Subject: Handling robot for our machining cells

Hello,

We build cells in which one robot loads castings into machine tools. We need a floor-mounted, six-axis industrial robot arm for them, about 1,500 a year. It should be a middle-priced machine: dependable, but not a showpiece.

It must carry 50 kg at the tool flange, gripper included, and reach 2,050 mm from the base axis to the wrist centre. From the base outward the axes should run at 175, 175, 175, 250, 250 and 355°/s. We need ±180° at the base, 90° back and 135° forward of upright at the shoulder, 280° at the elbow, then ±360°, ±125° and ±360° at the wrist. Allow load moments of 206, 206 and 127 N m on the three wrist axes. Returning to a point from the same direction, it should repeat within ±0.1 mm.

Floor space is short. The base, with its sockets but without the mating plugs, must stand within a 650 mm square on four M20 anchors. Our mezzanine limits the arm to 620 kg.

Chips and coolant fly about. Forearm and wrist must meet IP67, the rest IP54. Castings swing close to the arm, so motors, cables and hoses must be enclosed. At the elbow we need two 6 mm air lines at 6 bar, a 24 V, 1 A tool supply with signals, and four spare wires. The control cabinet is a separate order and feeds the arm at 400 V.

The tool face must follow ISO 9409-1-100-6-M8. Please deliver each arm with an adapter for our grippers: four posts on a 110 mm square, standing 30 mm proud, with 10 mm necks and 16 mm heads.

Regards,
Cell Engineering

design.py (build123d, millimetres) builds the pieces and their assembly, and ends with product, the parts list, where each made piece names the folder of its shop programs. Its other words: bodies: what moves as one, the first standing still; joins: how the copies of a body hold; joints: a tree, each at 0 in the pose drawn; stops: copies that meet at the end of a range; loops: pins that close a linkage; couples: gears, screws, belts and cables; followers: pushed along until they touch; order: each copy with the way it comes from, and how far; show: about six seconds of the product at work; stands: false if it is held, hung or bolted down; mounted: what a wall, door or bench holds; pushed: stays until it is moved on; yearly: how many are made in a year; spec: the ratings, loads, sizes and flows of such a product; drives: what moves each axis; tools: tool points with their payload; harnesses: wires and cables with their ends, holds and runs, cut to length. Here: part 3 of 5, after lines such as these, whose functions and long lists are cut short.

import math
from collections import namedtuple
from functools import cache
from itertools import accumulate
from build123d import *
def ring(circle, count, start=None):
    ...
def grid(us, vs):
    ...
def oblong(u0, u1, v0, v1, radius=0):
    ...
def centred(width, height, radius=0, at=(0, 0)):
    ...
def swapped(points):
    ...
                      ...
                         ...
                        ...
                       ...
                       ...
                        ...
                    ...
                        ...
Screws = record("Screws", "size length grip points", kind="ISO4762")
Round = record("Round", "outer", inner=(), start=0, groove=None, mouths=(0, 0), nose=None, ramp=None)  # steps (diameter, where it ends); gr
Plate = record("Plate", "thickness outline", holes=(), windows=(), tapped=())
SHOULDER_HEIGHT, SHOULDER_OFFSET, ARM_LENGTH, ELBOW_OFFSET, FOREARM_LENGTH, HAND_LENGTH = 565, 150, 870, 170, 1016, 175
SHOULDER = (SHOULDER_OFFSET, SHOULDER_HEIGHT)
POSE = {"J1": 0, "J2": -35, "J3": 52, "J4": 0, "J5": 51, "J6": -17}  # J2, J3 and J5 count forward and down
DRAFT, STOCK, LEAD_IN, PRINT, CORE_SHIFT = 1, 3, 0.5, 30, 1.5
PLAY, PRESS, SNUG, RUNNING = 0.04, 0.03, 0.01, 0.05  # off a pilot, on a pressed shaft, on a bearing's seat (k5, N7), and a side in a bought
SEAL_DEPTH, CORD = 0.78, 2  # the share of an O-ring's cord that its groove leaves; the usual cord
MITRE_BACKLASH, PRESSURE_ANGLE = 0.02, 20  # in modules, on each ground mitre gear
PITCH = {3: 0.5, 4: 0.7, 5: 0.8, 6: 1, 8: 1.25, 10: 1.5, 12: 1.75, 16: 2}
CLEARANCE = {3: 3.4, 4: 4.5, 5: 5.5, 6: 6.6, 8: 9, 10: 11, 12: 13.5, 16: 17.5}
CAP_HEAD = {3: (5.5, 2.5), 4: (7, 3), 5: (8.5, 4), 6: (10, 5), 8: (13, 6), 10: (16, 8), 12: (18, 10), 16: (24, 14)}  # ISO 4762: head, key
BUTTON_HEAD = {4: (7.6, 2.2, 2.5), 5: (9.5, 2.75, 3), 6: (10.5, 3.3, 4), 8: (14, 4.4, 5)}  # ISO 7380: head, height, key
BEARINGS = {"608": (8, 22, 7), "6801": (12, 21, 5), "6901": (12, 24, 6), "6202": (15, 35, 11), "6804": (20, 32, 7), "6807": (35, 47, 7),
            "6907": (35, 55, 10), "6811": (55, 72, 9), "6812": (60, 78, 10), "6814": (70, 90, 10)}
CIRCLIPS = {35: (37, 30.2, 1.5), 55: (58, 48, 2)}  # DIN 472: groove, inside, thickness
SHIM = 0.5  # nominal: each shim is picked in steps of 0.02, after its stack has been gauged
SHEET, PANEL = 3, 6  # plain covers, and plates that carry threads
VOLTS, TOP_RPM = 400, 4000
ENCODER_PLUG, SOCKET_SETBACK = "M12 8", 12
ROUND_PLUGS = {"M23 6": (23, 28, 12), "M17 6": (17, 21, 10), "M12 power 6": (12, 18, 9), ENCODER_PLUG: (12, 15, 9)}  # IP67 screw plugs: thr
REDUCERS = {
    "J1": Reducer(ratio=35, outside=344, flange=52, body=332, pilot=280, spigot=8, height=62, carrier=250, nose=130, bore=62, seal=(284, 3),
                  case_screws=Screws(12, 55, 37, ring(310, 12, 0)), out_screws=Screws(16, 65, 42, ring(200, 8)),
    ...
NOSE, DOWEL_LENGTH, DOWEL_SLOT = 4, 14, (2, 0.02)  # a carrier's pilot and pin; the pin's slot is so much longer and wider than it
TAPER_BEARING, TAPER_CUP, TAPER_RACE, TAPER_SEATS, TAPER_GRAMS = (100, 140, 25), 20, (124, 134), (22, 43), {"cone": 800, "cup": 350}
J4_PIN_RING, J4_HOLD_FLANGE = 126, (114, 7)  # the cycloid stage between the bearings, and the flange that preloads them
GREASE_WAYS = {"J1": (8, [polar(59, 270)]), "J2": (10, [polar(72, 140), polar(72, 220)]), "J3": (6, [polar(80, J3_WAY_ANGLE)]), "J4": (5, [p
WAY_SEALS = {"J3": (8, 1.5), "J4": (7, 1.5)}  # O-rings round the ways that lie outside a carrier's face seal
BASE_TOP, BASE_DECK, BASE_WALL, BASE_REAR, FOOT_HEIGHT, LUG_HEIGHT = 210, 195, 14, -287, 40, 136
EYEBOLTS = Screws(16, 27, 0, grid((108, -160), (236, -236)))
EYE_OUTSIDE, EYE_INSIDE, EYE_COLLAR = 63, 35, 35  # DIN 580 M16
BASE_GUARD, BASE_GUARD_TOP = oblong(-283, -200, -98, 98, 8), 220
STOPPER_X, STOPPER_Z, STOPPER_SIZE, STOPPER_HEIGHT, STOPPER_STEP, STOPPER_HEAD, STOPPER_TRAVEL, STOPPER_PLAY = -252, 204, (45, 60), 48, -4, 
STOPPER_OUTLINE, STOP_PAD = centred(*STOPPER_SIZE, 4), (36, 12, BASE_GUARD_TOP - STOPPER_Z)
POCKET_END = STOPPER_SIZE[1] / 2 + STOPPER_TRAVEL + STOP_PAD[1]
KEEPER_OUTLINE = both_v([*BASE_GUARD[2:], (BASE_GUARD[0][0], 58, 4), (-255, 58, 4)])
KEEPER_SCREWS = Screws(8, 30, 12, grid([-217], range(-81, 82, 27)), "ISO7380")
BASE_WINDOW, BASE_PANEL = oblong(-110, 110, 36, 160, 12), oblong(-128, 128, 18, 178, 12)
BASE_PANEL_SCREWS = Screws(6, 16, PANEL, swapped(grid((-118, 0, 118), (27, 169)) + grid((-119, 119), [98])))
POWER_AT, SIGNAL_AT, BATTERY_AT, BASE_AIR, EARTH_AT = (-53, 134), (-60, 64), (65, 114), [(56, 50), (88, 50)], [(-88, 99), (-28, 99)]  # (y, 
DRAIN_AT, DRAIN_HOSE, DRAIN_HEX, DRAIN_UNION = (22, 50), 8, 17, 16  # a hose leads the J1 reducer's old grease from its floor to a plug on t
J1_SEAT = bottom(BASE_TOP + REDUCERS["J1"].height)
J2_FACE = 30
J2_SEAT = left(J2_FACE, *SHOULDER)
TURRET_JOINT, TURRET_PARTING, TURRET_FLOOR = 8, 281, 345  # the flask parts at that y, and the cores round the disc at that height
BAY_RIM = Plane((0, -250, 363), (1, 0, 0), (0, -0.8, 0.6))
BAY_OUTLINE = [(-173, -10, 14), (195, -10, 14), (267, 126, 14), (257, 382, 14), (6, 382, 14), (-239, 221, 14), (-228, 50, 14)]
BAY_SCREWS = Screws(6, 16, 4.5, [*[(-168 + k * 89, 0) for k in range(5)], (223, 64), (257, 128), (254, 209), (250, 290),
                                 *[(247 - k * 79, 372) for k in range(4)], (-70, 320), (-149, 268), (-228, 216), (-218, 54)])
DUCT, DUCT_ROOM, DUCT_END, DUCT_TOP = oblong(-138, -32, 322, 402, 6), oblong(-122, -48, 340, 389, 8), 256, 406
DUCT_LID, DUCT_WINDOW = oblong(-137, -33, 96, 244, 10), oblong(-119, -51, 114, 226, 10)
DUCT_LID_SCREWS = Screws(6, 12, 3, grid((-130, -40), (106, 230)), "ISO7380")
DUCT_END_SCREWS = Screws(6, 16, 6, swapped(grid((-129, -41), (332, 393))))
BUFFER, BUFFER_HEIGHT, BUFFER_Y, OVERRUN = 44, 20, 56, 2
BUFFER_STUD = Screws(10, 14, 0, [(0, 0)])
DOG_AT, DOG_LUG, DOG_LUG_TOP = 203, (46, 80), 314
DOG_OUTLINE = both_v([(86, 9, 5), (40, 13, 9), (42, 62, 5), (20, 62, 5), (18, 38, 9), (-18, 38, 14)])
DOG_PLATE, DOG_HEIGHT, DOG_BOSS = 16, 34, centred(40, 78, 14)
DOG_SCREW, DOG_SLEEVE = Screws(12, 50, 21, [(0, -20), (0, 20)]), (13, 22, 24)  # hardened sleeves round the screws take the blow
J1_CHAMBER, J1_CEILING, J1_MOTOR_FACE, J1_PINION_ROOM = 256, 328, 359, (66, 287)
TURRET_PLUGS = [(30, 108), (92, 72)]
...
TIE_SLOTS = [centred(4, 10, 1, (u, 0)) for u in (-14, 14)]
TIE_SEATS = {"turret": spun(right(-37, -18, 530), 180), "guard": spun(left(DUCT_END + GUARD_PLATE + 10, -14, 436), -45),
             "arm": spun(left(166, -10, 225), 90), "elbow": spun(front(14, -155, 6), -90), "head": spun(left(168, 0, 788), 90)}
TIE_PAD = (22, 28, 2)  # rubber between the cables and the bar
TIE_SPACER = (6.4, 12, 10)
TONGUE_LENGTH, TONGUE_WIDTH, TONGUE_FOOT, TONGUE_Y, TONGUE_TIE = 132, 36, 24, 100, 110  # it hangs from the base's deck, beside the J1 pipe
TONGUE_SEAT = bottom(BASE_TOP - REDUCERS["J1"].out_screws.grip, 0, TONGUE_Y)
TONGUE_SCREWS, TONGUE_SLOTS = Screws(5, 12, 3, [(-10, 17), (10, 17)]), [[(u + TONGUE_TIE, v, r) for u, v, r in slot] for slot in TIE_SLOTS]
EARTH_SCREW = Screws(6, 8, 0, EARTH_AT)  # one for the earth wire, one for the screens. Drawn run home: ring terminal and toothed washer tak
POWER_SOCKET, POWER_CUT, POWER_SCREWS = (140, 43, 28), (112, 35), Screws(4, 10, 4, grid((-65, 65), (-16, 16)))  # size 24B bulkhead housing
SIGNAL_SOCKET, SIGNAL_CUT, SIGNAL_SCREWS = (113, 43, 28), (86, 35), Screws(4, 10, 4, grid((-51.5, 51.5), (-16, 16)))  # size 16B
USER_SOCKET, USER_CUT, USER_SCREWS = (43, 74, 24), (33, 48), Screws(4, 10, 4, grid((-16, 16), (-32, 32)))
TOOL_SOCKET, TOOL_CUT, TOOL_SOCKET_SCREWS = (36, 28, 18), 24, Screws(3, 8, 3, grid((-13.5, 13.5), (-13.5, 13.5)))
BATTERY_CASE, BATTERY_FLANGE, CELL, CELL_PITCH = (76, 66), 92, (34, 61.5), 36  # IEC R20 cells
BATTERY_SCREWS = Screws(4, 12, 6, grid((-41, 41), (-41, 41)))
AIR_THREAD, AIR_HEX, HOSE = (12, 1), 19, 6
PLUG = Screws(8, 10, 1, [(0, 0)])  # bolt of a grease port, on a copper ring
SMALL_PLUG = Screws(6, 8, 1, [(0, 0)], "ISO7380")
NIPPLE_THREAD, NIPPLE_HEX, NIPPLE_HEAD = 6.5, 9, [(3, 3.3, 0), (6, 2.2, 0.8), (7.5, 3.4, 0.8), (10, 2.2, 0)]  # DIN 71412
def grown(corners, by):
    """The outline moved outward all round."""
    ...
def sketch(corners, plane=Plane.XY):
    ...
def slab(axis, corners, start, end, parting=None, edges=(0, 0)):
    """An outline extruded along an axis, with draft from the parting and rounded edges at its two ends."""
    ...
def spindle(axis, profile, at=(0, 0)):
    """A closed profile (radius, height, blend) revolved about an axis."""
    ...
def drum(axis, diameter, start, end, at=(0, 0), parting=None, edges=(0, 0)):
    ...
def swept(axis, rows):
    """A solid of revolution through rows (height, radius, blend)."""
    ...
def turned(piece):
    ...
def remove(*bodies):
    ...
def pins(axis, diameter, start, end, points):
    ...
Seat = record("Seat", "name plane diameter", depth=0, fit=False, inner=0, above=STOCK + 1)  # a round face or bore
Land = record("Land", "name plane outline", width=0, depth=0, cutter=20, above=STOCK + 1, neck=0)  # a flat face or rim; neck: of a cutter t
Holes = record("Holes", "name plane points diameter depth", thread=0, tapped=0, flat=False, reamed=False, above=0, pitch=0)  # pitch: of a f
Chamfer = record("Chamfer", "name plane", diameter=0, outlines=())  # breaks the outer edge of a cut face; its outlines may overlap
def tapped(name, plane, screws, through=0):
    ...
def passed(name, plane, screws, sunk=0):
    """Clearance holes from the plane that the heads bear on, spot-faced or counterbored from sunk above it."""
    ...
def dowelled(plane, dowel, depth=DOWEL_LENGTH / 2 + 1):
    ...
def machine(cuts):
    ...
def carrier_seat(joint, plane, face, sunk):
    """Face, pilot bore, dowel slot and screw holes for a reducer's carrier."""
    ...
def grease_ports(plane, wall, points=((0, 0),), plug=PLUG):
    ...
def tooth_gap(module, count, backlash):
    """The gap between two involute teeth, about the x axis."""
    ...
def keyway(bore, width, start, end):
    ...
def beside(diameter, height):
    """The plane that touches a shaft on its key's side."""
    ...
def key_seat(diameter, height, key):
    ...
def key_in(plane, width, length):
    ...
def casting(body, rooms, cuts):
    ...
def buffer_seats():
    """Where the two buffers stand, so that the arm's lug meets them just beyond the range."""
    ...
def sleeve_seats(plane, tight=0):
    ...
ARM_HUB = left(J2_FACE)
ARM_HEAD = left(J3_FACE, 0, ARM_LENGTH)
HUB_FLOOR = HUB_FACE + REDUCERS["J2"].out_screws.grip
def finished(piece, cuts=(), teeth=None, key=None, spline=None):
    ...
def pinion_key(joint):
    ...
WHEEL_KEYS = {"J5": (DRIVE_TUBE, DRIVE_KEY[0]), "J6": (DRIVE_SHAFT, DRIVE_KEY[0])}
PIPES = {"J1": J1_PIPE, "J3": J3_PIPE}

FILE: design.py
QUILL_CUTS = [key_seat(MITRES["hollow"].bore, QUILL_KEY_AT, QUILL_KEY)]
STUB_CUTS = [key_seat(MITRES["small"].bore, STUB.outer[3][1] - MITRE_KEY_AT, MITRE_KEY)]
CROSS_SHAFT_CUTS = [key_seat(MITRES["small"].bore, MITRE_KEY_AT, MITRE_KEY), key_seat(CROSS_GEAR.inner[0][0], GEAR_KEY_AT, GEAR_KEY),
                    tapped("mitre thread", bottom(0), MITRE_SCREW), tapped("gear thread", top(CROSS_SHAFT.outer[-1][1]), GEAR_SCREW)]
CROSS_GEAR_CUTS, CROSS_GEAR_KEY = [tapped("puller threads", top(CROSS_TEETH.end), PULLER_SCREWS, PULLER_SCREWS.length)], (CROSS_GEAR.inner[0][0], GEAR_KEY[0])
CARTRIDGE_CUTS = passed("screw holes", top(BARREL_END - CARTRIDGE_Y + CARTRIDGE_SCREWS.grip), CARTRIDGE_SCREWS, 8)
J4_OUTLET, (J4_WAY, J4_WAY_AT) = right(2 - ADAPTER.outer[0][0] / 2, 0, J4_OUTLET_AT), GREASE_WAYS["J4"]  # under the forearm
ADAPTER_CUTS = [*carrier_seat("J4", top(-REDUCERS["J4"].height), 0, 15), tapped("forearm screws", top(ADAPTER.outer[0][1]), TUBE_SCREWS),
                Holes("grease way", bottom(0), swapped(J4_WAY_AT), J4_WAY, J4_OUTLET_AT + 1), *grease_ports(J4_OUTLET, 0),
                Holes("grease outlet", J4_OUTLET, [(0, 0)], J4_WAY + 1, J4_WAY_AT[0][1] - J4_OUTLET.origin.Y + 3)]
WRIST_CAP_CUTS = [*passed("screw holes", bottom(WRIST_CAP.outer[1][1]), REDUCERS["J5"].case_screws._replace(grip=5)), tapped("grease port", bottom(WRIST_CAP.start), PLUG, 10)]
FLANGE_CUTS = [*carrier_seat("J6", top(-REDUCERS["J6"].height), 0, 10), tapped("tool threads", top(FLANGE.outer[0][1]), TOOL_SCREWS, FLANGE.outer[0][1]), dowelled(top(FLANGE.outer[0][1]), TOOL_PIN)]
TOOL_SPACER_CUTS = [*passed("screw holes", top(TOOL_SPACER.outer[1][1]), TOOL_SCREWS._replace(grip=TOOL_SPACER.outer[1][1])), dowelled(top(TOOL_SPACER.outer[1][1]), TOOL_PIN, 15)]
TOOL_PLATE_BACK = [Seat("pilot recess", flipped(top(0)), TOOL_PILOT, NOSE + 1, True), dowelled(flipped(top(0)), (*TOOL_PIN[:2], -TOOL_PIN[2]), 10),
                   Chamfer("back edge", flipped(top(0)), outlines=[TOOL_PLATE_OUTLINE])]
TOOL_PLATE_CUTS = [*passed("screw holes", top(TOOL_SCREWS.grip - TOOL_SPACER.outer[1][1]), TOOL_SCREWS._replace(grip=11), 10), tapped("post threads", top(TOOL_PLATE_THICKNESS), POSTS, TOOL_PLATE_THICKNESS),
                   Chamfer("top edge", top(TOOL_PLATE_THICKNESS), outlines=[TOOL_PLATE_OUTLINE])]


def make_quill():
    return finished(QUILL, QUILL_CUTS, spline=QUILL_SPLINE)


def make_stub_shaft():
    return finished(STUB, STUB_CUTS, spline=STUB_SPLINE)


def make_stub_sleeve():
    return finished(STUB_SLEEVE)


def make_steady_bush():
    return finished(STEADY_BUSH)


def make_cartridge():
    return finished(CARTRIDGE, CARTRIDGE_CUTS)


def make_cross_shaft():
    return finished(CROSS_SHAFT, CROSS_SHAFT_CUTS)


def make_cross_gear():
    return finished(CROSS_GEAR, CROSS_GEAR_CUTS, CROSS_TEETH, CROSS_GEAR_KEY)


def make_idler_pin():
    return finished(IDLER_PIN)


def make_idler():
    return finished(IDLER, (), IDLER_TEETH)


def make_forearm_adapter():
    return finished(ADAPTER, ADAPTER_CUTS)


def make_wrist_cap():
    return finished(WRIST_CAP, WRIST_CAP_CUTS)


def make_tool_flange():
    return finished(FLANGE, FLANGE_CUTS)


def make_tool_spacer():
    return finished(TOOL_SPACER, TOOL_SPACER_CUTS)


def make_post():
    return finished(POST)


def make_tool_plate():
    with BuildPart() as part:
        with BuildSketch():
            RectangleRounded(TOOL_PLATE, TOOL_PLATE, TOOL_PLATE_CORNER)
        extrude(amount=TOOL_PLATE_THICKNESS)
        machine(TOOL_PLATE_CUTS + TOOL_PLATE_BACK)
    return part.part


STOPPER_CUTS = [Land("step", top(STOPPER_HEIGHT), outline, depth=STOPPER_Z + STOPPER_HEIGHT - BASE_GUARD_TOP + STOPPER_PLAY, cutter=16)
                for outline in (oblong(STOPPER_STEP, 34, -41, 41, 9), *[centred(48, 20, 9, (-10, side * (STOPPER_HEAD / 2 + 10))) for side in (1, -1)])]
DOG_CUTS = [Land("seat", top(DOG_HEIGHT), grown(DOG_BOSS, 2), cutter=50), sleeve_seats(top(DOG_HEIGHT), PRESS),
            *passed("screw holes", flipped(top(DOG_HEIGHT - DOG_SCREW.grip)), DOG_SCREW, DOG_HEIGHT - DOG_SCREW.grip)]


def make_stopper():
    with BuildPart() as part:
        add(slab("z", STOPPER_OUTLINE, 0, STOPPER_HEIGHT))
        machine(STOPPER_CUTS)
    return part.part


def stop_dog_body():
    with BuildPart() as body:
        add(slab("z", DOG_OUTLINE, 0, DOG_PLATE, 0))
        add(slab("z", DOG_BOSS, 0, DOG_HEIGHT + STOCK, 0))
    return body.part


def make_stop_dog():
    return casting(stop_dog_body(), [], DOG_CUTS)


# ================================================================ sheet pieces
def clear(screws, points=None):
    return [(*at, CLEARANCE[screws.size]) for at in points or screws.points]


def about(screws, *centres):
    return [(u + du, v + dv, screws.size, PITCH[screws.size]) for u, v in centres for du, dv in screws.points]


def gasket(outline, points, window=None):  # under a cover on M6 screws
    return Plate(GASKET, outline, [(*at, CLEARANCE[6]) for at in points], [window or grown(outline, -COVER_LIP)])


GUARD_TIE_SCREWS = TIE_SCREWS._replace(points=[(p.X, p.Z) for p in map(TIE_SEATS["guard"].from_local_coords, TIE_SCREWS.points)])
HEAD_PORT_HOLE = (*HEAD_PORT, CAP_HEAD[PLUG.size][0] + 1.5)
PLATES = {
    "connector plate": Plate(PANEL, BASE_PANEL, clear(BASE_PANEL_SCREWS, swapped(BASE_PANEL_SCREWS.points)),
                             [centred(*POWER_CUT, 2, POWER_AT), centred(*SIGNAL_CUT, 2, SIGNAL_AT), centred(BATTERY_CASE[0] + 1, BATTERY_CASE[0] + 1, 18, BATTERY_AT)],
                             [*about(POWER_SCREWS, POWER_AT), *about(SIGNAL_SCREWS, SIGNAL_AT), *about(BATTERY_SCREWS, BATTERY_AT),
                              *about(EARTH_SCREW, (0, 0)), *[(*at, *AIR_THREAD) for at in (*BASE_AIR, DRAIN_AT)]]),
    "duct lid": Plate(SHEET, DUCT_LID, clear(DUCT_LID_SCREWS)),
    "guard plate": Plate(GUARD_PLATE, GUARD_OUTLINE, [*clear(DUCT_END_SCREWS, swapped(DUCT_END_SCREWS.points)), (*SHOULDER, V_RING[0]), (*GROMMET_AT, GROMMET[1])], (),  # seated on flange sealant
                         [*about(GUARD_SCREWS, (0, 0)), *about(GUARD_TIE_SCREWS, (0, 0))]),
    "head cover": Plate(SHEET, HEAD_COVER, [*clear(HEAD_SCREWS, swapped(HEAD_SCREWS.points)), HEAD_PORT_HOLE]),
    "arm hatch": Plate(SHEET, HATCH, clear(HATCH_SCREWS, swapped(HATCH_SCREWS.points))),
    "elbow cover": Plate(SHEET, ELBOW_TUB, clear(ELBOW_SIDE_SCREWS)),
    "elbow panel": Plate(PANEL, ELBOW_PANEL, [*clear(ELBOW_PANEL_SCREWS), (*TOOL_SOCKET_AT, TOOL_CUT)], [centred(*USER_CUT, 2, USER_SOCKET_AT)],
                         [*about(USER_SCREWS, USER_SOCKET_AT), *about(TOOL_SOCKET_SCREWS, TOOL_SOCKET_AT), *[(*at, *AIR_THREAD) for at in ELBOW_AIR]]),
    "gear cover": Plate(PANEL, CASE_OUTLINE, clear(CASE_SCREWS), (), about(SMALL_PLUG, *CASE_PORTS)),
    "gear cover gasket": Plate(GASKET, CASE_OUTLINE, clear(CASE_SCREWS), [CASE_WINDOW]),
    "tie bar": Plate(SHEET, TIE_BAR, clear(TIE_SCREWS), TIE_SLOTS),
    "keeper": Plate(KEEPER_SCREWS.grip, KEEPER_OUTLINE, clear(KEEPER_SCREWS)),
    "connector plate gasket": gasket(BASE_PANEL, swapped(BASE_PANEL_SCREWS.points), BASE_WINDOW),
    "motor cover gasket": gasket(BAY_OUTLINE, BAY_SCREWS.points),
    "duct lid gasket": gasket(DUCT_LID, DUCT_LID_SCREWS.points, DUCT_WINDOW),
    "arm hatch gasket": gasket(HATCH, swapped(HATCH_SCREWS.points)),
    "head cover gasket": Plate(GASKET, HEAD_COVER, [*clear(HEAD_SCREWS, swapped(HEAD_SCREWS.points)), HEAD_PORT_HOLE], [HEAD_WINDOW]),
    "elbow cover gasket": gasket(ELBOW_TUB, ELBOW_SIDE_SCREWS.points),
    "elbow hood gasket": gasket(HOOD_FLANGE, HOOD_SCREWS.points),
    "elbow panel gasket": gasket(ELBOW_PANEL, ELBOW_PANEL_SCREWS.points, ELBOW_WINDOW),
    "cable cover gasket": Plate(GASKET, GUARD_OUTLINE, [*clear(GUARD_SCREWS), (*SHOULDER, EYE_BUSH.outer[0][0] + 2),  # it also lines the guard plate
                                                        *[(*at, TIE_SPACER[1] + 1) for at in GUARD_TIE_SCREWS.points + swapped(DUCT_END_SCREWS.points)]], [DUCT_ROOM]),
}


def make_plate(name):
    plate = PLATES[name]
    with BuildPart() as part:
        with BuildSketch():
            add(sketch(plate.outline))
            for window in plate.windows:
                add(sketch(window), mode=Mode.SUBTRACT)
            for u, v, diameter, *_ in (*plate.holes, *plate.tapped):
                with Locations((u, v)):
                    Circle(diameter / 2, mode=Mode.SUBTRACT)
        extrude(amount=plate.thickness)
    return part.part


def make_tie_tongue():
    """Bent strip that holds the trunk in the base; its origin is the outer corner of the bend."""
    with BuildPart() as part:
        add(slab("y", [(0, -TONGUE_FOOT), (SHEET, -TONGUE_FOOT), (SHEET, -SHEET, SHEET), (TONGUE_LENGTH, -SHEET), (TONGUE_LENGTH, 0), (0, 0, 2 * SHEET)], -TONGUE_WIDTH / 2, TONGUE_WIDTH / 2))
        remove(*pins("x", CLEARANCE[TONGUE_SCREWS.size], -1, SHEET + 1, [(y, -z) for y, z in TONGUE_SCREWS.points]), *[slab("z", slot, -SHEET, 0) for slot in TONGUE_SLOTS])
    return part.part


# ================================================================ bought pieces
def hexagon(across_flats, start, end):
    return slab("z", ring(across_flats / math.cos(math.pi / 6), 6), start, end)


@cache
def make_screw(size, length, kind="ISO4762"):
    lead = min(0.12 * size, 0.6)
    shank = [(0, -length), (size / 2 - lead, -length), (size / 2, lead - length), (size / 2, 0)]
    with BuildPart() as part:
        if kind == "ISO4762":
            (head, key), height = CAP_HEAD[size], size
            add(spindle("z", [*shank, (head / 2, 0), (head / 2, 0.9 * height), (head / 2 - 0.1 * height, height), (0, height)]))
        elif kind == "ISO7380":
            head, height, key = BUTTON_HEAD[size]
            add(spindle("z", [*shank, (head / 2, 0), (head / 2, 0.15 * height), (0.36 * head, 0.8 * height, 0.4 * head), (0.24 * head, height), (0, height)]))
        else:
            height, key = 0, size / 2
            add(spindle("z", [*shank, (0, 0)]))
        remove(hexagon(key, height - (0.55 * height or min(size / 2, length / 2)), height))
    return part.part


def screw_of(screws):
    return make_screw(screws.size, screws.length, screws.kind)


def make_ring(bore, outside, width):
    """Washer, spacer or shaft seal."""
    return spindle("z", oblong(bore / 2, outside / 2, 0, width))


def make_end_cap():
    return turned(Round([J6_END_CAP]))


def make_loose_ring(bore, outside, width):
    return make_ring(bore + PLAY, outside, width)


def make_plug_ring(plug):
    return make_ring(plug.size + 0.2, plug.size + 4, plug.grip)


def make_o_ring(bore, cord):
    with BuildPart() as part:
        Torus((bore + cord) / 2, cord / 2)
    return part.part


def make_shim(name):
    bore, outside = SHIMS[name]
    return make_ring(bore + 0.1, outside - 0.4, SHIM)


def make_v_ring():
    bore, outside, width = V_RING
    r, lip = bore / 2, outside / 2
    return spindle("z", [(r - V_RING_GRIP, 0), (lip - 1.5, 0), (lip, width - 3), (r + 2, width - 3), (lip, width - 1), (lip, width), (lip - 1, width), (r - V_RING_GRIP, width - 2.5)])


def make_grommet():
    bore, groove, outside = (diameter / 2 for diameter in GROMMET)
    low, high = -GROMMET_LIP, GUARD_PLATE + GROMMET_LIP
    return spindle("z", [(bore, low, 2), (outside, low, 2), (outside, 0), (groove, 0), (groove, GUARD_PLATE), (outside, GUARD_PLATE), (outside, high, 2), (bore, high, 2)])


def make_dowel(diameter, length=DOWEL_LENGTH):
    return turned(Round([(diameter, length)]))


def make_dog_sleeve():
    bore, outside, length = DOG_SLEEVE
    return turned(Round([(outside, length)], [(bore, length)]))


def make_pad(width, length, thickness):
    return slab("z", centred(width, length, 1), 0, thickness)


def make_key(width, length):
    return key_in(top(0), width, length)


def make_circlip(bore):
    groove, inside, thickness = CIRCLIPS[bore]
    with BuildPart() as part:
        add(make_ring(inside, groove, thickness))
        remove(slab("z", oblong(0, bore, -bore / 8, bore / 8), 0, thickness))
    return part.part


def make_bearing(size, outer):
    """The inner ring with its row of balls, or the outer ring with its raceway."""
    bore, outside, width = BEARINGS[size]
    gap = RUNNING * outer
    land, row = bore + 0.32 * (outside - bore) + 2 * gap, bore + 0.7 * (outside - bore) + 2 * gap
    race = [(land / 2, 0), (land / 2, 0.3 * width - gap), (row / 2, 0.3 * width - gap), (row / 2, 0.7 * width + gap), (land / 2, 0.7 * width + gap), (land / 2, width)]
    seat, edge = (outside / 2, -0.3) if outer else (bore / 2, 0.3)
    return spindle("z", [*race, (seat + edge, width), (seat, width - 0.3), (seat, 0.3), (seat + edge, 0)])


def main_bearing(joint, gap=0):
    """The carrier's outside, with the shoulders that its two main bearings act on; with a gap, the room for them in the case."""
    r, (bore, outside, width), (back, ahead) = REDUCERS[joint], TAPER_BEARING, TAPER_SEATS
    if joint != "J4":
        return [drum("z", r.carrier + 2 * gap, -(r.spigot + 1) * bool(gap), r.height), drum("z", r.carrier + 8 + 2 * gap, 0.3 * r.height - gap, 0.7 * r.height + gap)]
    if gap:
        return [drum("z", outside, -r.spigot - 1, back), drum("z", J4_PIN_RING + 2 * gap, back, ahead), drum("z", outside, ahead, ahead + width + 1), drum("z", r.carrier + 2 * gap, ahead + width, r.height)]
    return [drum("z", J4_HOLD_FLANGE[0], back - width - J4_HOLD_FLANGE[1], back - width), drum("z", bore, back - width, ahead + width),
            drum("z", J4_PIN_RING, back + 1, ahead - 1), drum("z", r.carrier, ahead + width, r.height)]


def make_taper_bearing(cup):
    """The cone with its rollers, or the cup; the small end is on z = 0."""
    (bore, outside, width), (small, large) = TAPER_BEARING, TAPER_RACE
    if cup:
        return spindle("z", [(small / 2 + SNUG, 0), (outside / 2, 0), (outside / 2, TAPER_CUP), (large / 2 + SNUG, TAPER_CUP)])
    return spindle("z", [(bore / 2, 0), (small / 2, 0), (large / 2, TAPER_CUP), (small / 2, width), (bore / 2, width)])


def input_collar(joint, gap=0):
    height, journal = REDUCERS[joint].height, INPUT_JOURNAL[joint]
    return [spindle("z", oblong(journal / 2 - 1, journal / 2 + 3 + gap, 0.2 * height - gap, 0.4 * height + gap))] * (joint != "J2")


def seal_groove(seal, start, end):
    bore, cord = seal
    return spindle("z", oblong(bore / 2 - 0.15 * cord, bore / 2 + 1.15 * cord, start * cord, end * cord))


def make_reducer_case(joint):
    r = REDUCERS[joint]
    with BuildPart() as part:
        add(turned(Round([(r.pilot - PLAY * (1 + r.pilot // 120), 0), (r.outside, r.flange), (r.body - PLAY, r.height - 3)], (), -r.spigot)))
        remove(*main_bearing(joint, RUNNING))
        remove(seal_groove(r.seal, 0, SEAL_DEPTH), *pins("z", CLEARANCE[r.case_screws.size], 0, r.flange, r.case_screws.points))
        if r.case_screws.grip < r.flange:
            remove(*pins("z", CAP_HEAD[r.case_screws.size][0] + 1, r.case_screws.grip, r.height, r.case_screws.points))
    return part.part


def carrier_thread(r):
    return r.out_screws.length - r.out_screws.grip + 3

def make_reducer_carrier(joint):
    r, shaft = REDUCERS[joint], INPUTS[joint]
    with BuildPart() as part:
        add(main_bearing(joint))
        add(turned(Round([(r.nose - PLAY, r.height + NOSE)], (), r.height - 2)))
        remove(drum("z", INPUT_JOURNAL[joint] + 2 * RUNNING, min(shaft.start, 0) - 1, shaft.outer[-1][1] + 1))
        if joint == "J6":
            remove(drum("z", J6_END_CAP[0], shaft.outer[-1][1], r.height + NOSE))
        remove(*input_collar(joint, RUNNING), Pos(0, 0, r.height) * seal_groove(r.face_seal, -SEAL_DEPTH, 0))
        if r.bore:
            remove(drum("z", r.bore, 0, r.height + NOSE))
        if joint in GREASE_WAYS:
            bore, places = GREASE_WAYS[joint]
            remove(*pins("z", bore, -r.height, r.height + NOSE, places), *[Pos(*at, r.height) * seal_groove(WAY_SEALS[joint], -SEAL_DEPTH, 0) for at in places if joint in WAY_SEALS])
        remove(*pins("z", r.out_screws.size, r.height - carrier_thread(r), r.height, r.out_screws.points), drum("z", r.dowel[0], r.height - DOWEL_LENGTH / 2, r.height, r.dowel[1:]))
    return part.part


INPUT_KEY_SEATS = {"J5": key_seat(MITRES["large"].bore, INPUTS["J5"].outer[-1][1] - DRIVE_KEY_AT, LARGE_KEY), "J6": key_seat(MITRES["small"].bore, INPUTS["J6"].start + MITRE_KEY_AT, MITRE_KEY)}


def make_reducer_input(joint):
    shaft = INPUTS[joint]
    with BuildPart() as part:
        add([turned(shaft), *input_collar(joint)])
        if joint in WHEEL_SCREWS:
            screws = WHEEL_SCREWS[joint]
            remove(*pins("z", screws.size, WHEEL_SEAT[joint], WHEEL_SEAT[joint] + screws.length - screws.grip + 3, screws.points))
        elif joint == "J2":
            remove(keyway(*pinion_key(joint), shaft.start, shaft.inner[0][1]))
        else:
            machine([INPUT_KEY_SEATS[joint]])
    return part.part


def motor_outline(m, side, corner):
    return slab("z", centred(side, side), -m.length, 0) & slab(spun(top(0), 45), centred(corner, corner), -m.length, 0)


def between(start, end):
    return slab("z", centred(400, 400), start, end)


def rotor_blank(m, gap=0):
    return [drum("z", m.shaft + 6 + 2 * gap, -m.brake + 4 - gap, m.spigot + 1), drum("z", 0.5 * m.body + 2 * gap, 12 - m.stator - gap, -m.flange - 10 + gap)]


def make_stator(m):
    with BuildPart() as part:
        add(motor_outline(m, m.face, m.corner) & between(-m.flange, 0))
        add(motor_outline(m, m.body, m.body) & between(-m.stator, -m.flange))
        add(turned(Round([(m.pilot - PLAY, m.spigot)], (), -2)))
        remove(*rotor_blank(m, RUNNING))
        remove(seal_groove(m.seal, -SEAL_DEPTH, 0), *pins("z", CLEARANCE[m.screws.size], -m.flange, 0, m.screws.points))
    return part.part


def make_rotor(m):
    with BuildPart() as part:
        add([*rotor_blank(m), turned(Round([(m.shaft - PLAY / 2, m.reach)]))])
        add(key_in(beside(m.shaft, (m.reach + m.spigot + 1) / 2), m.key, m.reach - m.spigot - 7))
        remove(drum("z", m.draw, m.reach - 3 * m.draw, m.reach))
    return part.part


def socket_mouth(m, plug, side):
    """The sockets lie behind the brake, one on each side of the encoder."""
    room = ROUND_PLUGS[plug][1] / 2 + 1
    return Plane((-SOCKET_SETBACK, side * (m.cap / 2 + room), -m.brake - room - 2), (0, 0, 1), (1, 0, 0))


def power_socket(m):
    return socket_mouth(m, m.plug, 1)


def encoder_socket(m):
    return socket_mouth(m, ENCODER_PLUG, -1)


def socket(mouth, plug, foot, reach):
    """An angled socket with its insert; its foot reaches so far along that way."""
    thread, _, depth = ROUND_PLUGS[plug]
    add([drum(mouth, thread, -depth - 0.6 * thread, 0, edges=(3, 0)), drum(Plane(mouth.offset(-depth - 1).origin, z_dir=foot), thread - 3, 0, reach)])
    remove(drum(mouth, thread - 3, -1, 0))


def make_brake(m):
    with BuildPart() as part:
        add(motor_outline(m, m.body - 2, m.body - 2) & between(-m.brake, -m.stator))
        remove(rotor_blank(m, RUNNING)[0])
        socket(power_socket(m), m.plug, (0, -0.6, 0.8), ROUND_PLUGS[m.plug][1] + 4)
        remove(drum("z", m.cap + 1, -m.length, -m.brake))
    return part.part


def make_encoder(m):
    with BuildPart() as part:
        add(drum("z", m.cap, -m.length, -m.brake, edges=(6, 0)))
        socket(encoder_socket(m), ENCODER_PLUG, (0.4, 0.9, 0), 22)
    return part.part


def make_mitre(g):
    """Straight mitre gear on its back face; the apex lies at its mounting distance."""
    radius, slope = g.module * g.count / 2, math.sqrt(0.5)
    cone = radius / slope
    toe = 1 - g.face / cone

    def on_cone(height, share=1):
        return (radius + height * slope) * share, g.mounting - (radius - height * slope) * share

    back, crest = on_cone(-2.2 * g.module), on_cone(g.module)
    cut = crest[0] - g.tip / 2
    with BuildPart() as part:
        add(spindle("z", [(g.bore / 2, LEAD_IN), (g.bore / 2 + LEAD_IN, 0), (g.hub / 2, 0), (g.hub / 2, back[1]), back, (g.tip / 2, crest[1] - cut), (g.tip / 2, crest[1] + cut),
                          on_cone(g.module, toe), on_cone(-1.6 * g.module, toe), (on_cone(-1.8 * g.module, toe)[0], g.length), (g.bore / 2, g.length)]))
        gap = Solid.make_loft([tooth_gap(g.module * share, g.count / slope, MITRE_BACKLASH).outer_wire().moved(
            Plane((0, 0, g.mounting - 2 * radius * share), (slope, 0, slope), (-slope, 0, slope)).location) for share in (toe - 0.05, 1.05)], ruled=True)
        with PolarLocations(0, g.count, 180 / g.count):
            add(gap, mode=Mode.SUBTRACT, clean=False)
        remove(keyway(g.bore, g.key, 0, g.mounting))
    return part.part


def make_buffer():
    with BuildPart() as part:
        add([drum("z", BUFFER, 0, BUFFER_HEIGHT, edges=(0, 3)), drum("z", BUFFER_STUD.size, -BUFFER_STUD.length, 0)])
    return part.part


def make_eyebolt():
    with BuildPart() as part:
        add([drum("z", EYE_COLLAR, 0, 9, edges=(0, 4)), drum("z", EYEBOLTS.size, -EYEBOLTS.length, 0)])
        with Locations(front(0, 0, EYE_OUTSIDE / 2 + 1)):
            Torus((EYE_OUTSIDE + EYE_INSIDE) / 4, (EYE_OUTSIDE - EYE_INSIDE) / 4)
    return part.part


def make_heavy_socket(size, cut, screws, levers=0):
    """Bulkhead housing with its insert and, if asked for, two locking levers; the insert reaches through the panel."""
    width, height, depth = size
    hood = centred(cut[0] + 4, cut[1] + 4, 5)
    with BuildPart() as part:
        add([slab("z", centred(width, height, 4), 0, screws.grip), slab("z", hood, 0, depth), slab("z", grown(hood, 2), depth - 9, depth - 4)])
        add(slab("z", centred(cut[0] - 1, cut[1] - 1, 3), -8, 0))
        if levers:
            add([slab("z", centred(26, levers, 4, (side * (cut[0] / 2 - 10), 0)), 8, depth - 2) for side in (1, -1)])
        remove(slab("z", grown(hood, -3), depth - 10, depth), *pins("z", CLEARANCE[screws.size], 0, screws.grip, screws.points))
    return part.part


def make_tool_socket():
    flange, shell, depth = TOOL_SOCKET
    with BuildPart() as part:
        add([slab("z", centred(flange, flange, 4), 0, TOOL_SOCKET_SCREWS.grip), drum("z", shell, 0, depth), drum("z", TOOL_CUT - 1, -8, 0)])
        remove(drum("z", shell - 4, depth - 4, depth), *pins("z", CLEARANCE[TOOL_SOCKET_SCREWS.size], 0, TOOL_SOCKET_SCREWS.grip, TOOL_SOCKET_SCREWS.points))
    return part.part


def make_nipple():
    with BuildPart() as part:
        add([drum("z", PLUG.size, -NIPPLE_THREAD, 0), hexagon(NIPPLE_HEX, 0, NIPPLE_HEAD[0][0]), swept("z", NIPPLE_HEAD)])
        remove(drum("z", 2, -NIPPLE_THREAD, NIPPLE_HEAD[-1][0]))
    return part.part


def make_air_union():
    with BuildPart() as part:
        add([hexagon(AIR_HEX, 0, 8), drum("z", AIR_HEX - 3, 0, 16), drum("z", AIR_THREAD[0], -12, 0)])
        remove(drum("z", HOSE + 0.2, -12, 16))
    return part.part


def make_drain_union(outlet):
    """The hose enters the stud union at its head, and the outlet at its thread."""
    with BuildPart() as part:
        add([hexagon(DRAIN_HEX, 0, 8), drum("z", DRAIN_HEX - 2, 0, DRAIN_UNION), drum("z", AIR_THREAD[0], -12, 0)])
        remove(drum("z", DRAIN_HOSE - 2, -12, DRAIN_UNION), *[drum("z", PLUG.size, 2, DRAIN_UNION)] * outlet)
    return part.part


def make_air_elbow():
    with BuildPart() as part:
        add([drum("z", HOSE + 0.2, -10, 0), drum("z", 15, 0, 22, edges=(0, 5)), drum(right(0, 0, 13), 14, 0, 34)])
        remove(drum("z", 4, -10, 15), drum(right(0, 0, 13), HOSE, -1, 34))
    return part.part


CELL_PLACES = grid(*[(-CELL_PITCH / 2, CELL_PITCH / 2)] * 2)


def make_battery_lid():
    with BuildPart() as part:
        add(slab("z", centred(BATTERY_FLANGE, BATTERY_FLANGE, 5), 0, SHEET))
        remove(*pins("z", CLEARANCE[BATTERY_SCREWS.size], 0, SHEET, BATTERY_SCREWS.points))
    return part.part


def make_battery_case():
    side, depth = BATTERY_CASE
    with BuildPart() as part:
        add([make_battery_lid(), slab("z", centred(side, side, 19), SHEET - depth, 0)])
        remove(*pins("z", CELL[0] + 0.4, SHEET - CELL[1], SHEET, CELL_PLACES))
    return part.part


def make_cell():
    return turned(Round([(CELL[0], CELL[1] - 1.5), (9, CELL[1])]))


# ================================================================ where everything stands
BASE = Rot(0, 0, -90)
TURRET = BASE * Rot(0, 0, POSE["J1"])
ARM = TURRET * Pos(SHOULDER_OFFSET, 0, SHOULDER_HEIGHT) * Rot(0, POSE["J2"], 0)
ELBOW = ARM * Pos(0, 0, ARM_LENGTH) * Rot(0, POSE["J3"], 0)
FOREARM = ELBOW * Pos(0, 0, ELBOW_OFFSET) * Rot(POSE["J4"], 0, 0)
WRIST = FOREARM * Pos(FOREARM_LENGTH, 0, 0)
HAND = WRIST * Rot(0, POSE["J5"], 0)
TOOL = HAND * Rot(POSE["J6"], 0, 0) * front(HAND_LENGTH).location
OVER = Rot(180, 0, 0)
CASES = {"J1": TURRET * J1_SEAT.location, "J2": TURRET * J2_SEAT.location, "J3": ELBOW * J3_SEAT.location,
         "J4": ELBOW * J4_SEAT.location, "J5": HAND * J5_SEAT.location, "J6": HAND * J6_SEAT.location}
CARRIERS = {"J1": BASE * J1_SEAT.location, "J2": ARM * ARM_HUB.location, "J3": ARM * ARM_HEAD.location,
            "J4": FOREARM * front(J4_FACE).location, "J5": WRIST * J5_SEAT.location, "J6": TOOL * Pos(0, 0, J6_FACE - HAND_LENGTH)}
LINKS = {"J1": ("turret", "base"), "J2": ("turret", "arm"), "J3": ("elbow", "arm"), "J4": ("elbow", "forearm"), "J5": ("hand", "forearm"), "J6": ("hand", "flange")}  # of case, of carrier
MOTOR_LINK = {j: "turret" if j in ("J1", "J2") else "elbow" for j in MOTORS}
STATORS = {j: (TURRET if MOTOR_LINK[j] == "turret" else ELBOW) * MOTOR_SEATS[j].location for j in MOTORS}


def up(place, height):
    return place * Pos(0, 0, height)


def way(place, x=0, y=0, z=1):
    return list((place * Pos(x, y, z)).position - place.position)


def meshed(place, count, mate, mate_count):
    """The gear's place, turned so that its teeth fall into its mate's gaps."""
    own, other = ((a.inverse() * b).position for a, b in ((place, mate), (mate, place)))
    sense = -1 if Vector(way(place)).dot(Vector(way(mate))) < -0.5 else 1
    return place * Rot(0, 0, math.degrees(math.atan2(own.Y, own.X) + (sense * math.atan2(other.Y, other.X) * mate_count - math.pi) / count))


LARGE, SMALL = MITRES["large"], MITRES["small"]
WHEEL_AT = {j: up(CASES[j], WHEEL_SEAT[j]) * OVER for j in WHEEL_SEAT} | {j: FOREARM * front(WHEEL_X[j]).location for j in WHEEL_KEYS}
ROTORS = {"J2": STATORS["J2"] * OVER} | {j: meshed(STATORS[j] * OVER, PINION_TEETH[j].count, WHEEL_AT[j], WHEEL_TEETH[j].count) for j in WHEEL_AT}
ALONG = WRIST * front(0).location
J5_DRIVER, J6_DRIVER = up(ALONG, -LARGE.mounting), up(ALONG, -SMALL.mounting)
J5_DRIVEN = meshed(WRIST * left(-LARGE.mounting).location, LARGE.count, J5_DRIVER, LARGE.count)
FIRST_MITRE = meshed(WRIST * right(SMALL.mounting).location, SMALL.count, J6_DRIVER, SMALL.count)
FIRST_CROSS = up(FIRST_MITRE, SMALL.mounting - CROSS_Y) * OVER
IDLER_STUD = HAND * left(CASE_FLOOR, *IDLER_AT).location
IDLER_PLACE = meshed(up(IDLER_STUD, IDLER_WASHER[2]), IDLER_TEETH.count, FIRST_CROSS, CROSS_TEETH.count)
SECOND_CROSS = meshed(HAND * left(CROSS_Y, CROSS_X).location, CROSS_TEETH.count, IDLER_PLACE, IDLER_TEETH.count)
SECOND_MITRE = up(SECOND_CROSS, SMALL.mounting - CROSS_Y) * OVER
J6_DRIVEN = meshed(HAND * rear(CROSS_X + SMALL.mounting).location, SMALL.count, SECOND_MITRE, SMALL.count)
INPUT_AT = CASES | {"J2": up(ROTORS["J2"], J2_FACE - MOTOR_SEATS["J2"].origin.Y), "J5": up(J5_DRIVEN, J5_FACE + LARGE.mounting),
                    "J6": up(J6_DRIVEN * OVER, J6_FACE - CROSS_X - SMALL.mounting)}
INPUT_BODY = {j: f"{j} input" for j in REDUCERS} | {"J2": "J2 rotor"}
TUBE_AT, SHAFT_AT = (FOREARM * front(span[0]).location for span in (DRIVE_TUBE_SPAN, DRIVE_SHAFT_SPAN))
OUTPUTS = {j: up(CARRIERS[j], r.height) for j, r in REDUCERS.items()}
PIPE_AT = {j: up(OUTPUTS[j], REDUCERS[j].out_screws.grip) for j in PIPES}
TIE_AT = {place: {"turret": TURRET, "guard": TURRET, "elbow": ELBOW}.get(place, ARM) * seat.location for place, seat in TIE_SEATS.items()}
TIE_BODY = {"turret": "turret", "guard": "turret", "arm": "arm", "elbow": "elbow", "head": "arm"}
PANEL_BACK = BASE_REAR - GASKET_GAP
TONGUE = BASE * Pos(TONGUE_SEAT.origin) * Plane((0, 0, 0), (0, 0, -1), (-1, 0, 0)).location
STOPPER = BASE * Pos(STOPPER_X, 0, STOPPER_Z)
DOG = TURRET * flipped(top(J1_SEAT.origin.Z, DOG_AT)).location


def on_base_panel(y, z):
    return BASE * flipped(front(PANEL_BACK - PANEL, y, z)).location


def on_elbow_panel(y, z):
    return ELBOW * front(ELBOW_FRONT + GASKET_GAP + PANEL, y, z).location


YELLOW, GREY, BLACK, STEEL = "#f7d117 paint", "#55565a paint", "#18181c paint", "steel"
DUCTILE, ALUMINIUM, GEAR_STEEL, C45, SHEET_STEEL, BAR_ALUMINIUM = "ductile iron", "aluminium A356", "case-hardening steel 16MnCr5", "steel C45", "mild steel S235", "aluminium 6061-T6"
GREY_IRON, TOUGH_STEEL, STAINLESS, RUBBER, BRONZE, STRONG_PLATE = "cast iron", "alloy steel 42CrMo4", "stainless steel 303", "rubber NBR", "phosphor bronze", "structural steel S355"
ACETAL, URETHANE = "acetal (POM)", "TPU"
PIECES, PLACES, BODIES, JOINS = {}, {}, {"base": []}, []


def enter(name, body, places, facts):
    PIECES[name] = facts
    for place in places if isinstance(places, list) else [places]:
        PLACES.setdefault(name, []).append(place)
        BODIES.setdefault(body, []).append(f"{name}-{len(PLACES[name])}")


def made(name, body, places, material, finish, **more):
    enter(name, body, places, {"folder": name.lower().replace(" ", "_"), "material": material, "finish": finish, **more})


def bought(name, body, places, what, **more):
    enter(name, body, places, {"bought": what, **more})


def screwed(name, body, seats, screws, finish="blackened steel"):
    """All but the cover screws, plugs and earth screws go in with threadlocker."""
    places = [seat * Pos(*at, screws.grip) for seat in (seats if isinstance(seats, list) else [seats]) for at in screws.points]
    bought(name, body, places, f"{screws.kind} M{screws.size}x{screws.length}", finish=finish)


def plugged(name, body, seats, screws, finish="blackened steel"):
    screwed(name, body, seats, screws, finish)
    bought(f"{name} ring", body, [up(place, -screws.grip) for place in PLACES[name]], f"sealing ring DIN 7603 A {screws.size}x{screws.size + 4}x{screws.grip}", material="copper", finish="copper")


def threads(size, points, start, end, male=False, pitch=None):
    return [{"male": male, "d": size, "pitch": pitch or PITCH[size], "from": [*at, start], "to": [*at, end]} for at in points]


def joined(a, b, how="press"):
    JOINS.append([a if "-" in a[-3:] else f"{a}-1", b if "-" in b[-3:] else f"{b}-1", how])


def bearing(name, size, places, inner, outer):
    """inner, outer: the body of each ring and the copy that it is pressed on; a ring with none slides in and is clamped or shut in."""
    clearance = " C3" * bool(inner[1] and outer[1])  # two pressed rings use up the normal clearance
    what = ("open deep-groove ball bearing {}{} {}x{}x{}" if size == "6202" else "sealed ball bearing {}-2RS{} {}x{}x{}").format(size, clearance, *BEARINGS[size])
    for part, (body, seat) in (("inner", inner), ("outer", outer)):
        bought(f"{name} {part}", body, places, what, material="bearing steel 100Cr6", finish=STEEL)
        for k in range(len(places) * bool(seat)):
            joined(f"{name} {part}-{k + 1}", seat)


def shaft_seal(name, body, place, size, seat):
    bought(name, body, place, "radial shaft seal {}x{}x{} NBR".format(*size), material=RUBBER, finish="black rubber")
    joined(name, seat)  # the rubber skin is 0.2 over its seat and is drawn as fitted


def circlip(name, body, place, bore, seat):
    bought(name, body, place, f"circlip DIN 472 {bore}x{CIRCLIPS[bore][2]}", material="spring steel", finish="blackened steel", flexible=True)
    joined(name, seat, "snap")


def keyed(name, body, places, key):
    bought(name, body, places, f"parallel key DIN 6885 A {key[0]}x{key[0]}x{key[1]}", material=C45, finish=STEEL)


def shimmed(name, body, place):
    bought(f"{name} shim", body, place, "shim ring {}x{}x{}".format(*SHIMS[name], SHIM), material="spring steel", finish=STEEL)


def gasketed(cover, body, place):
    made(f"{cover} gasket", body, place, RUBBER, "black rubber")


def padded(body, place, bar):
    bought("Tie pad", body, place, "self-adhesive rubber pad {}x{}x{}".format(*TIE_PAD), material=RUBBER, finish="black rubber")
    joined(BODIES[body][-1], bar, "glue")


def motor(joint):
    m, body, grams = MOTORS[joint], MOTOR_LINK[joint], MOTORS[joint].grams
    what = f"AC servo motor {VOLTS} V {m.rated * m.rpm * math.pi / 30000:.1f} kW {m.rated} Nm {m.amps} A at {m.rpm} rpm, top speed {TOP_RPM} rpm, with 90 V brake and absolute encoder"
    bought(f"{joint} stator", body, STATORS[joint], what, finish=BLACK, material="steel", grams=grams[0])
    bought(f"{joint} rotor", f"{joint} rotor", ROTORS[joint], what, finish=STEEL, material="steel", grams=grams[1], threads=threads(m.draw, [(0, 0)], m.reach, m.reach - 3 * m.draw))
    bought(f"{joint} brake", body, STATORS[joint], what, finish=BLACK, material="steel", grams=grams[2])
    bought(f"{joint} encoder", body, STATORS[joint], what, finish="#c0281e plastic", material="PBT-GF30", grams=grams[3])
    bought(f"{joint} motor O-ring", body, up(STATORS[joint], m.seal[1] * SEAL_DEPTH / 2), "ORING {}x{}".format(*m.seal))
    screwed(f"{joint} motor screw", body, STATORS[joint], m.screws)
    for part in ("stator", "brake", "encoder"):
        PLACES[f"{joint} {part}"][0] *= OVER
    if joint in PINION_TEETH:
        end = up(ROTORS[joint], PINION_TEETH[joint].end)
        made(f"{joint} pinion", f"{joint} rotor", ROTORS[joint], GEAR_STEEL, STEEL)
        if joint == "J4":
            made("Pinion nose", "J4 rotor", end, C45, STEEL)
        else:
            made(f"{joint} draw washer", f"{joint} rotor", end, C45, STEEL)
        screwed(f"{joint} draw screw", f"{joint} rotor", end, Screws(m.draw, DRAW_SCREWS[joint], PINION_NOSE.outer[-1][1] if joint == "J4" else m.washer[1], [(0, 0)]))
        made(f"{joint} wheel", f"{joint} shaft" if joint in WHEEL_KEYS else INPUT_BODY[joint], WHEEL_AT[joint], GEAR_STEEL, STEEL)


def reducer(joint):
    r, (case, carrier), grams, wheel = REDUCERS[joint], LINKS[joint], REDUCERS[joint].grams, WHEEL_SCREWS.get(joint)
    what = f"{'hollow ' * bool(r.bore)}cycloidal reducer {r.outside} mm ratio {r.ratio}, {r.torque[0]} Nm rated and {r.torque[1]} Nm to start or stop"
    what += f", with seal and {'taper-roller' if joint == 'J4' else 'angular-contact'} main bearings for {r.tilt} Nm of tilt"
    bought(f"{joint} reducer case", case, CASES[joint], what, finish=BLACK, material="steel", grams=grams[0])
    bought(f"{joint} reducer carrier", carrier, CARRIERS[joint], what, finish=BLACK, material="steel", grams=grams[1],
           threads=threads(r.out_screws.size, r.out_screws.points, r.height, r.height - carrier_thread(r)))
    bought(f"{joint} reducer input", INPUT_BODY[joint], INPUT_AT[joint], what, finish=STEEL, material="steel", grams=grams[2],
           threads=threads(wheel.size, wheel.points, WHEEL_SEAT[joint], WHEEL_SEAT[joint] + wheel.length - wheel.grip + 3) if wheel else [])
    if joint == "J4":
        for part, body, place in (("cone", carrier, CARRIERS[joint]), ("cup", case, CASES[joint])):
            bought(f"J4 reducer {part}", body, [up(place, TAPER_SEATS[0]) * OVER, up(place, TAPER_SEATS[1])], what, finish=STEEL, material="bearing steel 100Cr6", grams=TAPER_GRAMS[part])
    if joint in WAY_SEALS:
        bought(f"{joint} way O-ring", carrier, [OUTPUTS[joint] * Pos(*at, -WAY_SEALS[joint][1] * SEAL_DEPTH / 2) for at in GREASE_WAYS[joint][1]], "ORING {}x{}".format(*WAY_SEALS[joint]))
    bought(f"{joint} case O-ring", case, up(CASES[joint], r.seal[1] * SEAL_DEPTH / 2), "ORING {}x{}".format(*r.seal))
    bought(f"{joint} carrier O-ring", carrier, up(OUTPUTS[joint], -r.face_seal[1] * SEAL_DEPTH / 2), "ORING {}x{}".format(*r.face_seal))
    bought(f"{joint} dowel", carrier, OUTPUTS[joint] * Pos(*r.dowel[1:], -DOWEL_LENGTH / 2), f"ISO2338 {r.dowel[0]}x{DOWEL_LENGTH}")
    joined(f"{joint} dowel", f"{joint} reducer carrier")  # dowels are m6 in H7 and are drawn at their nominal size
    screwed(f"{joint} case screw", case, HAND * right(CHEEK_SPAN[0]).location if joint == "J5" else CASES[joint], r.case_screws)
    screwed(f"{joint} carrier screw", carrier, OUTPUTS[joint], r.out_screws)
    if wheel:
        screwed(f"{joint} wheel screw", INPUT_BODY[joint], WHEEL_AT[joint], wheel)


made("Base", "base", BASE, GREY_IRON, GREY)
made("Turret", "turret", TURRET, DUCTILE, YELLOW)
made("Lower arm", "arm", ARM, DUCTILE, YELLOW)
made("Elbow", "elbow", ELBOW, ALUMINIUM, YELLOW)
made("Forearm", "forearm", FOREARM, ALUMINIUM, YELLOW)
made("Wrist body", "forearm", WRIST, DUCTILE, YELLOW)
made("Tilt housing", "hand", HAND, DUCTILE, YELLOW)
for axis_name in POSE:
    motor(axis_name)
    reducer(axis_name)
screwed("J2 draw screw", "J2 rotor", INPUT_AT["J2"], J2_DRAW_SCREW)

# base
bought("Eyebolt", "base", [BASE * top(LUG_HEIGHT, *at).location for at in EYEBOLTS.points], "eyebolt DIN 580 M16", material=C45, finish="zinc steel",
       threads=threads(EYEBOLTS.size, [(0, 0)], 0, -EYEBOLTS.length, True))
made("Stopper", "stopper", STOPPER, TOUGH_STEEL, "blackened steel")
bought("Stop pad", "base", [STOPPER * Pos(0, side * (POCKET_END - STOP_PAD[1] / 2)) for side in (-1, 1)], "urethane buffer pad {}x{}x{} 95 Shore A".format(*STOP_PAD), material=URETHANE, finish="#5a5860 plastic")
for number in (1, 2):
    joined(f"Stop pad-{number}", "Base", "glue")
made("Keeper", "base", up(BASE, BASE_GUARD_TOP), STRONG_PLATE, GREY)
screwed("Keeper screw", "base", up(BASE, BASE_GUARD_TOP), KEEPER_SCREWS)
gasketed("Connector plate", "base", BASE * front(BASE_REAR - GASKET).location)
made("Connector plate", "base", BASE * front(PANEL_BACK - PANEL).location, SHEET_STEEL, "zinc steel")
screwed("Connector plate screw", "base", BASE * rear(PANEL_BACK).location, BASE_PANEL_SCREWS)
bought("Power socket", "base", on_base_panel(*POWER_AT), "heavy-duty modular bulkhead socket 500 V, 8 pins 40 A, 32 pins 16 A and two earth terminals", material="aluminium A380", finish="aluminium", grams=340)
screwed("Power socket screw", "base", on_base_panel(*POWER_AT), POWER_SCREWS)
bought("Signal socket", "base", on_base_panel(*SIGNAL_AT), "heavy-duty bulkhead socket 72 pins 250 V 10 A", material="aluminium A380", finish="aluminium", grams=230)
screwed("Signal socket screw", "base", on_base_panel(*SIGNAL_AT), SIGNAL_SCREWS)
bought("Battery case", "base", on_base_panel(*BATTERY_AT), "panel battery holder for four D cells 6 V with 0.5 A resettable fuse", material="ABS", finish="black plastic", grams=110)
bought("Cell", "base", [on_base_panel(*BATTERY_AT) * Pos(*at, SHEET - CELL[1]) for at in CELL_PLACES], "alkaline D cell LR20 1.5 V", material="steel", finish=STEEL, grams=140)
bought("Battery lid", "base", up(on_base_panel(*BATTERY_AT), SHEET), "lid of the panel battery holder", material="ABS", finish="black plastic")
screwed("Battery screw", "base", on_base_panel(*BATTERY_AT), BATTERY_SCREWS)
AIR_UNION = dict(what="push-in bulkhead union 6 mm M12x1", material="brass C360", finish="nickel", threads=threads(AIR_THREAD[0], [(0, 0)], 0, -12, True, AIR_THREAD[1]))
bought("Base air union", "base", [on_base_panel(*at) for at in BASE_AIR], **AIR_UNION)
made("Tie tongue", "base", TONGUE, SHEET_STEEL, "zinc steel")
screwed("Tongue screw", "base", BASE * TONGUE_SEAT.location, TONGUE_SCREWS)
bought("Drain union", "base", [PIPE_AT["J1"] * Pos(*at) for at in GREASE_WAYS["J1"][1]], **AIR_UNION | {"what": "push-in stud union 8 mm M12x1"})
bought("Drain outlet", "base", on_base_panel(*DRAIN_AT), **AIR_UNION | {"what": "push-in bulkhead union 8 mm M12x1 with a threaded port",
                                                                       "threads": AIR_UNION["threads"] + threads(PLUG.size, PLUG.points, DRAIN_UNION, 2)})
plugged("Drain plug", "base", up(on_base_panel(*DRAIN_AT), DRAIN_UNION), PLUG)
screwed("Earth screw", "base", BASE * front(PANEL_BACK).location, EARTH_SCREW, "zinc steel")
bought("J1 pipe O-ring", "base", up(PIPE_AT["J1"], -PIPE_RECESS / 2), f"ORING {PIPE_SEALS['J1'][0]}x{CORD}")
made("J1 pipe", "base", PIPE_AT["J1"] * OVER, C45, STEEL)
screwed("J1 pipe screw", "base", PIPE_AT["J1"], PIPE_SCREWS["J1"])
made("J1 liner", "base", up(PIPE_AT["J1"], -J1_PIPE.start) * OVER, ACETAL, "black plastic")
joined("J1 liner", "J1 pipe", "snap")

# turret
bearing("J1 bearing", "6814", [TURRET * top(J1_CEILING).location], ("J1 input", "J1 reducer input"), ("turret", None))
shaft_seal("J1 pipe seal", "turret", TURRET * top(J1_CEILING + BEARINGS["6814"][2] + RING_RELIEF).location, PIPE_SEALS["J1"], "Turret")
bought("Buffer", "turret", [TURRET * seat.location for seat in buffer_seats()], "urethane buffer 44x20 with M10 stud", material="TPU", finish="#5a5860 plastic", grams=70,
       threads=threads(BUFFER_STUD.size, [(0, 0)], 0, -BUFFER_STUD.length, True))
made("Stop dog", "turret", up(DOG, DOG_HEIGHT) * OVER, TOUGH_STEEL, YELLOW)
bought("Dog sleeve", "turret", [DOG * Pos(*at, -DOG_SLEEVE[2] / 2) for at in DOG_SCREW.points], "hardened dowel sleeve {}x{}x{} m6".format(*DOG_SLEEVE), material="bearing steel 100Cr6", finish=STEEL)
for number in (1, 2):
    joined(f"Dog sleeve-{number}", "Stop dog")
screwed("Dog screw", "turret", DOG, DOG_SCREW)
plugged("J1 grease plug", "turret", TURRET * top(TURRET_FLOOR - 1).location, PLUG._replace(points=TURRET_PLUGS))
bought("J2 grease nipple", "turret", TURRET * SHOULDER_PORT.location, "grease nipple DIN 71412 A M8x1.25", material="steel", finish="zinc steel", threads=threads(PLUG.size, PLUG.points, 0, -NIPPLE_THREAD, True))
gasketed("Motor cover", "turret", TURRET * BAY_RIM.location)
made("Motor cover", "turret", up(TURRET * BAY_RIM.location, GASKET_GAP), ALUMINIUM, YELLOW)
screwed("Motor cover screw", "turret", PLACES["Motor cover"], BAY_SCREWS)
gasketed("Duct lid", "turret", up(TURRET, DUCT_TOP))
made("Duct lid", "turret", up(TURRET, DUCT_TOP + GASKET_GAP), SHEET_STEEL, YELLOW)
screwed("Duct lid screw", "turret", PLACES["Duct lid"], DUCT_LID_SCREWS)
GUARD = TURRET * Pos(0, DUCT_END + GUARD_PLATE, 0)
made("Guard plate", "turret", GUARD * right(0).location, SHEET_STEEL, YELLOW)
screwed("Guard plate screw", "turret", TURRET * left(DUCT_END).location, DUCT_END_SCREWS)
made("Eye bush", "turret", GUARD * right(0, *SHOULDER).location, ACETAL, "black plastic")
joined("Eye bush", "Guard plate")
bought("V-ring", "turret", TURRET * right(DUCT_END, *SHOULDER).location, f"V-ring seal VA-{V_RING[0]} NBR", material=RUBBER, finish="black rubber")
joined("V-ring", "Eye bush")
bought("Grommet", "turret", GUARD * right(0, *GROMMET_AT).location, "cable grommet {}x{}x{} for a {} mm panel, NBR".format(*GROMMET, GUARD_PLATE), material=RUBBER, finish="black rubber")
joined("Grommet", "Guard plate", "snap")
gasketed("Cable cover", "turret", GUARD * right(GASKET).location)

made("Cable cover", "turret", GUARD * Pos(0, GASKET_GAP), ALUMINIUM, YELLOW)
screwed("Cable cover screw", "turret", GUARD * left(GASKET_GAP).location, GUARD_SCREWS._replace(points=swapped(GUARD_SCREWS.points)))
for tie_place, tie in TIE_AT.items():
    made("Tie bar", TIE_BODY[tie_place], tie, SHEET_STEEL, "zinc steel")
    padded(TIE_BODY[tie_place], tie * OVER if tie_place in ("turret", "elbow") else up(tie, SHEET), BODIES[TIE_BODY[tie_place]][-1])
    if tie_place != "guard":
        screwed("Tie bar screw", TIE_BODY[tie_place], tie, TIE_SCREWS)
padded("base", TONGUE * Pos(TONGUE_TIE, 0), "Tie tongue")
RAISED_TIE_SCREWS = TIE_SCREWS._replace(length=20)
bought("Tie spacer", "turret", [TIE_AT["guard"] * Pos(*at, -TIE_SPACER[2]) for at in TIE_SCREWS.points], "spacer sleeve 6.4x12x10", material=SHEET_STEEL, finish="zinc steel")
screwed("Tie spacer screw", "turret", TIE_AT["guard"], RAISED_TIE_SCREWS)

# lower arm
bought("J3 pipe O-ring", "arm", up(PIPE_AT["J3"], -PIPE_RECESS / 2), f"ORING {PIPE_SEALS['J3'][0]}x{CORD}")
made("J3 pipe", "arm", PIPE_AT["J3"] * OVER, C45, STEEL)
screwed("J3 pipe screw", "arm", PIPE_AT["J3"], PIPE_SCREWS["J3"])
made("J3 liner", "arm", up(PIPE_AT["J3"], -J3_PIPE.start) * OVER, ACETAL, "black plastic")
joined("J3 liner", "J3 pipe", "snap")
for lid, lid_face, lid_screws, lid_finish in (("Head cover", HEAD_FACE, HEAD_SCREWS, "blackened steel"), ("Arm hatch", HATCH_FACE, HATCH_SCREWS, "zinc steel")):
    gasketed(lid, "arm", ARM * right(lid_face + GASKET).location)
    made(lid, "arm", ARM * right(lid_face + GASKET_GAP + SHEET).location, SHEET_STEEL, YELLOW)
    screwed(f"{lid} screw", "arm", ARM * left(lid_face + GASKET_GAP).location, lid_screws, lid_finish)
plugged("Head plug", "arm", ARM * left(HEAD_FACE, *HEAD_PORT).location, PLUG)
screwed("Boss screw", "arm", ARM * ARM_BOSS_FACE.location, ARM_BOSS_SCREW)
plugged("J2 grease plug", "arm", ARM * left(HUB_FLOOR).location, PLUG._replace(points=GREASE_WAYS["J2"][1]))
bought("J3 buffer", "arm", [ARM * left(J3_POST_END + J3_COLLAR, *at).location for at in J3_POSTS], "urethane buffer ring {}x{}x{} 95 Shore A".format(*J3_BUFFER), material=URETHANE, finish="#e8be20 plastic")
for number in (1, 2):
    joined(f"J3 buffer-{number}", "Lower arm", "snap")

# elbow
bearing("J3 bearing", "6811", [ELBOW * right(J3_CHAMBER[0]).location], ("J3 input", "J3 reducer input"), ("elbow", None))
shaft_seal("J3 pipe seal", "elbow", ELBOW * right(J3_CHAMBER[0] - BEARINGS["6811"][2] - RING_RELIEF).location, PIPE_SEALS["J3"], "Elbow")
for lid, lid_face, lid_material, lid_screws, lid_finish in (("Elbow cover", right(ELBOW_SIDE), SHEET_STEEL, ELBOW_SIDE_SCREWS, "blackened steel"),
                                                            ("Elbow hood", HOOD_RIM, ALUMINIUM, HOOD_SCREWS, "blackened steel"),
                                                            ("Elbow panel", front(ELBOW_FRONT), SHEET_STEEL, ELBOW_PANEL_SCREWS, "zinc steel")):
    gasketed(lid, "elbow", ELBOW * lid_face.location)
    made(lid, "elbow", up(ELBOW * lid_face.location, GASKET_GAP), lid_material, YELLOW)
    screwed(f"{lid} screw", "elbow", PLACES[lid], lid_screws, lid_finish)
bought("User socket", "elbow", on_elbow_panel(*USER_SOCKET_AT), "heavy-duty bulkhead socket 5 pins 50 V 10 A", material="aluminium A380", finish="aluminium", grams=110)
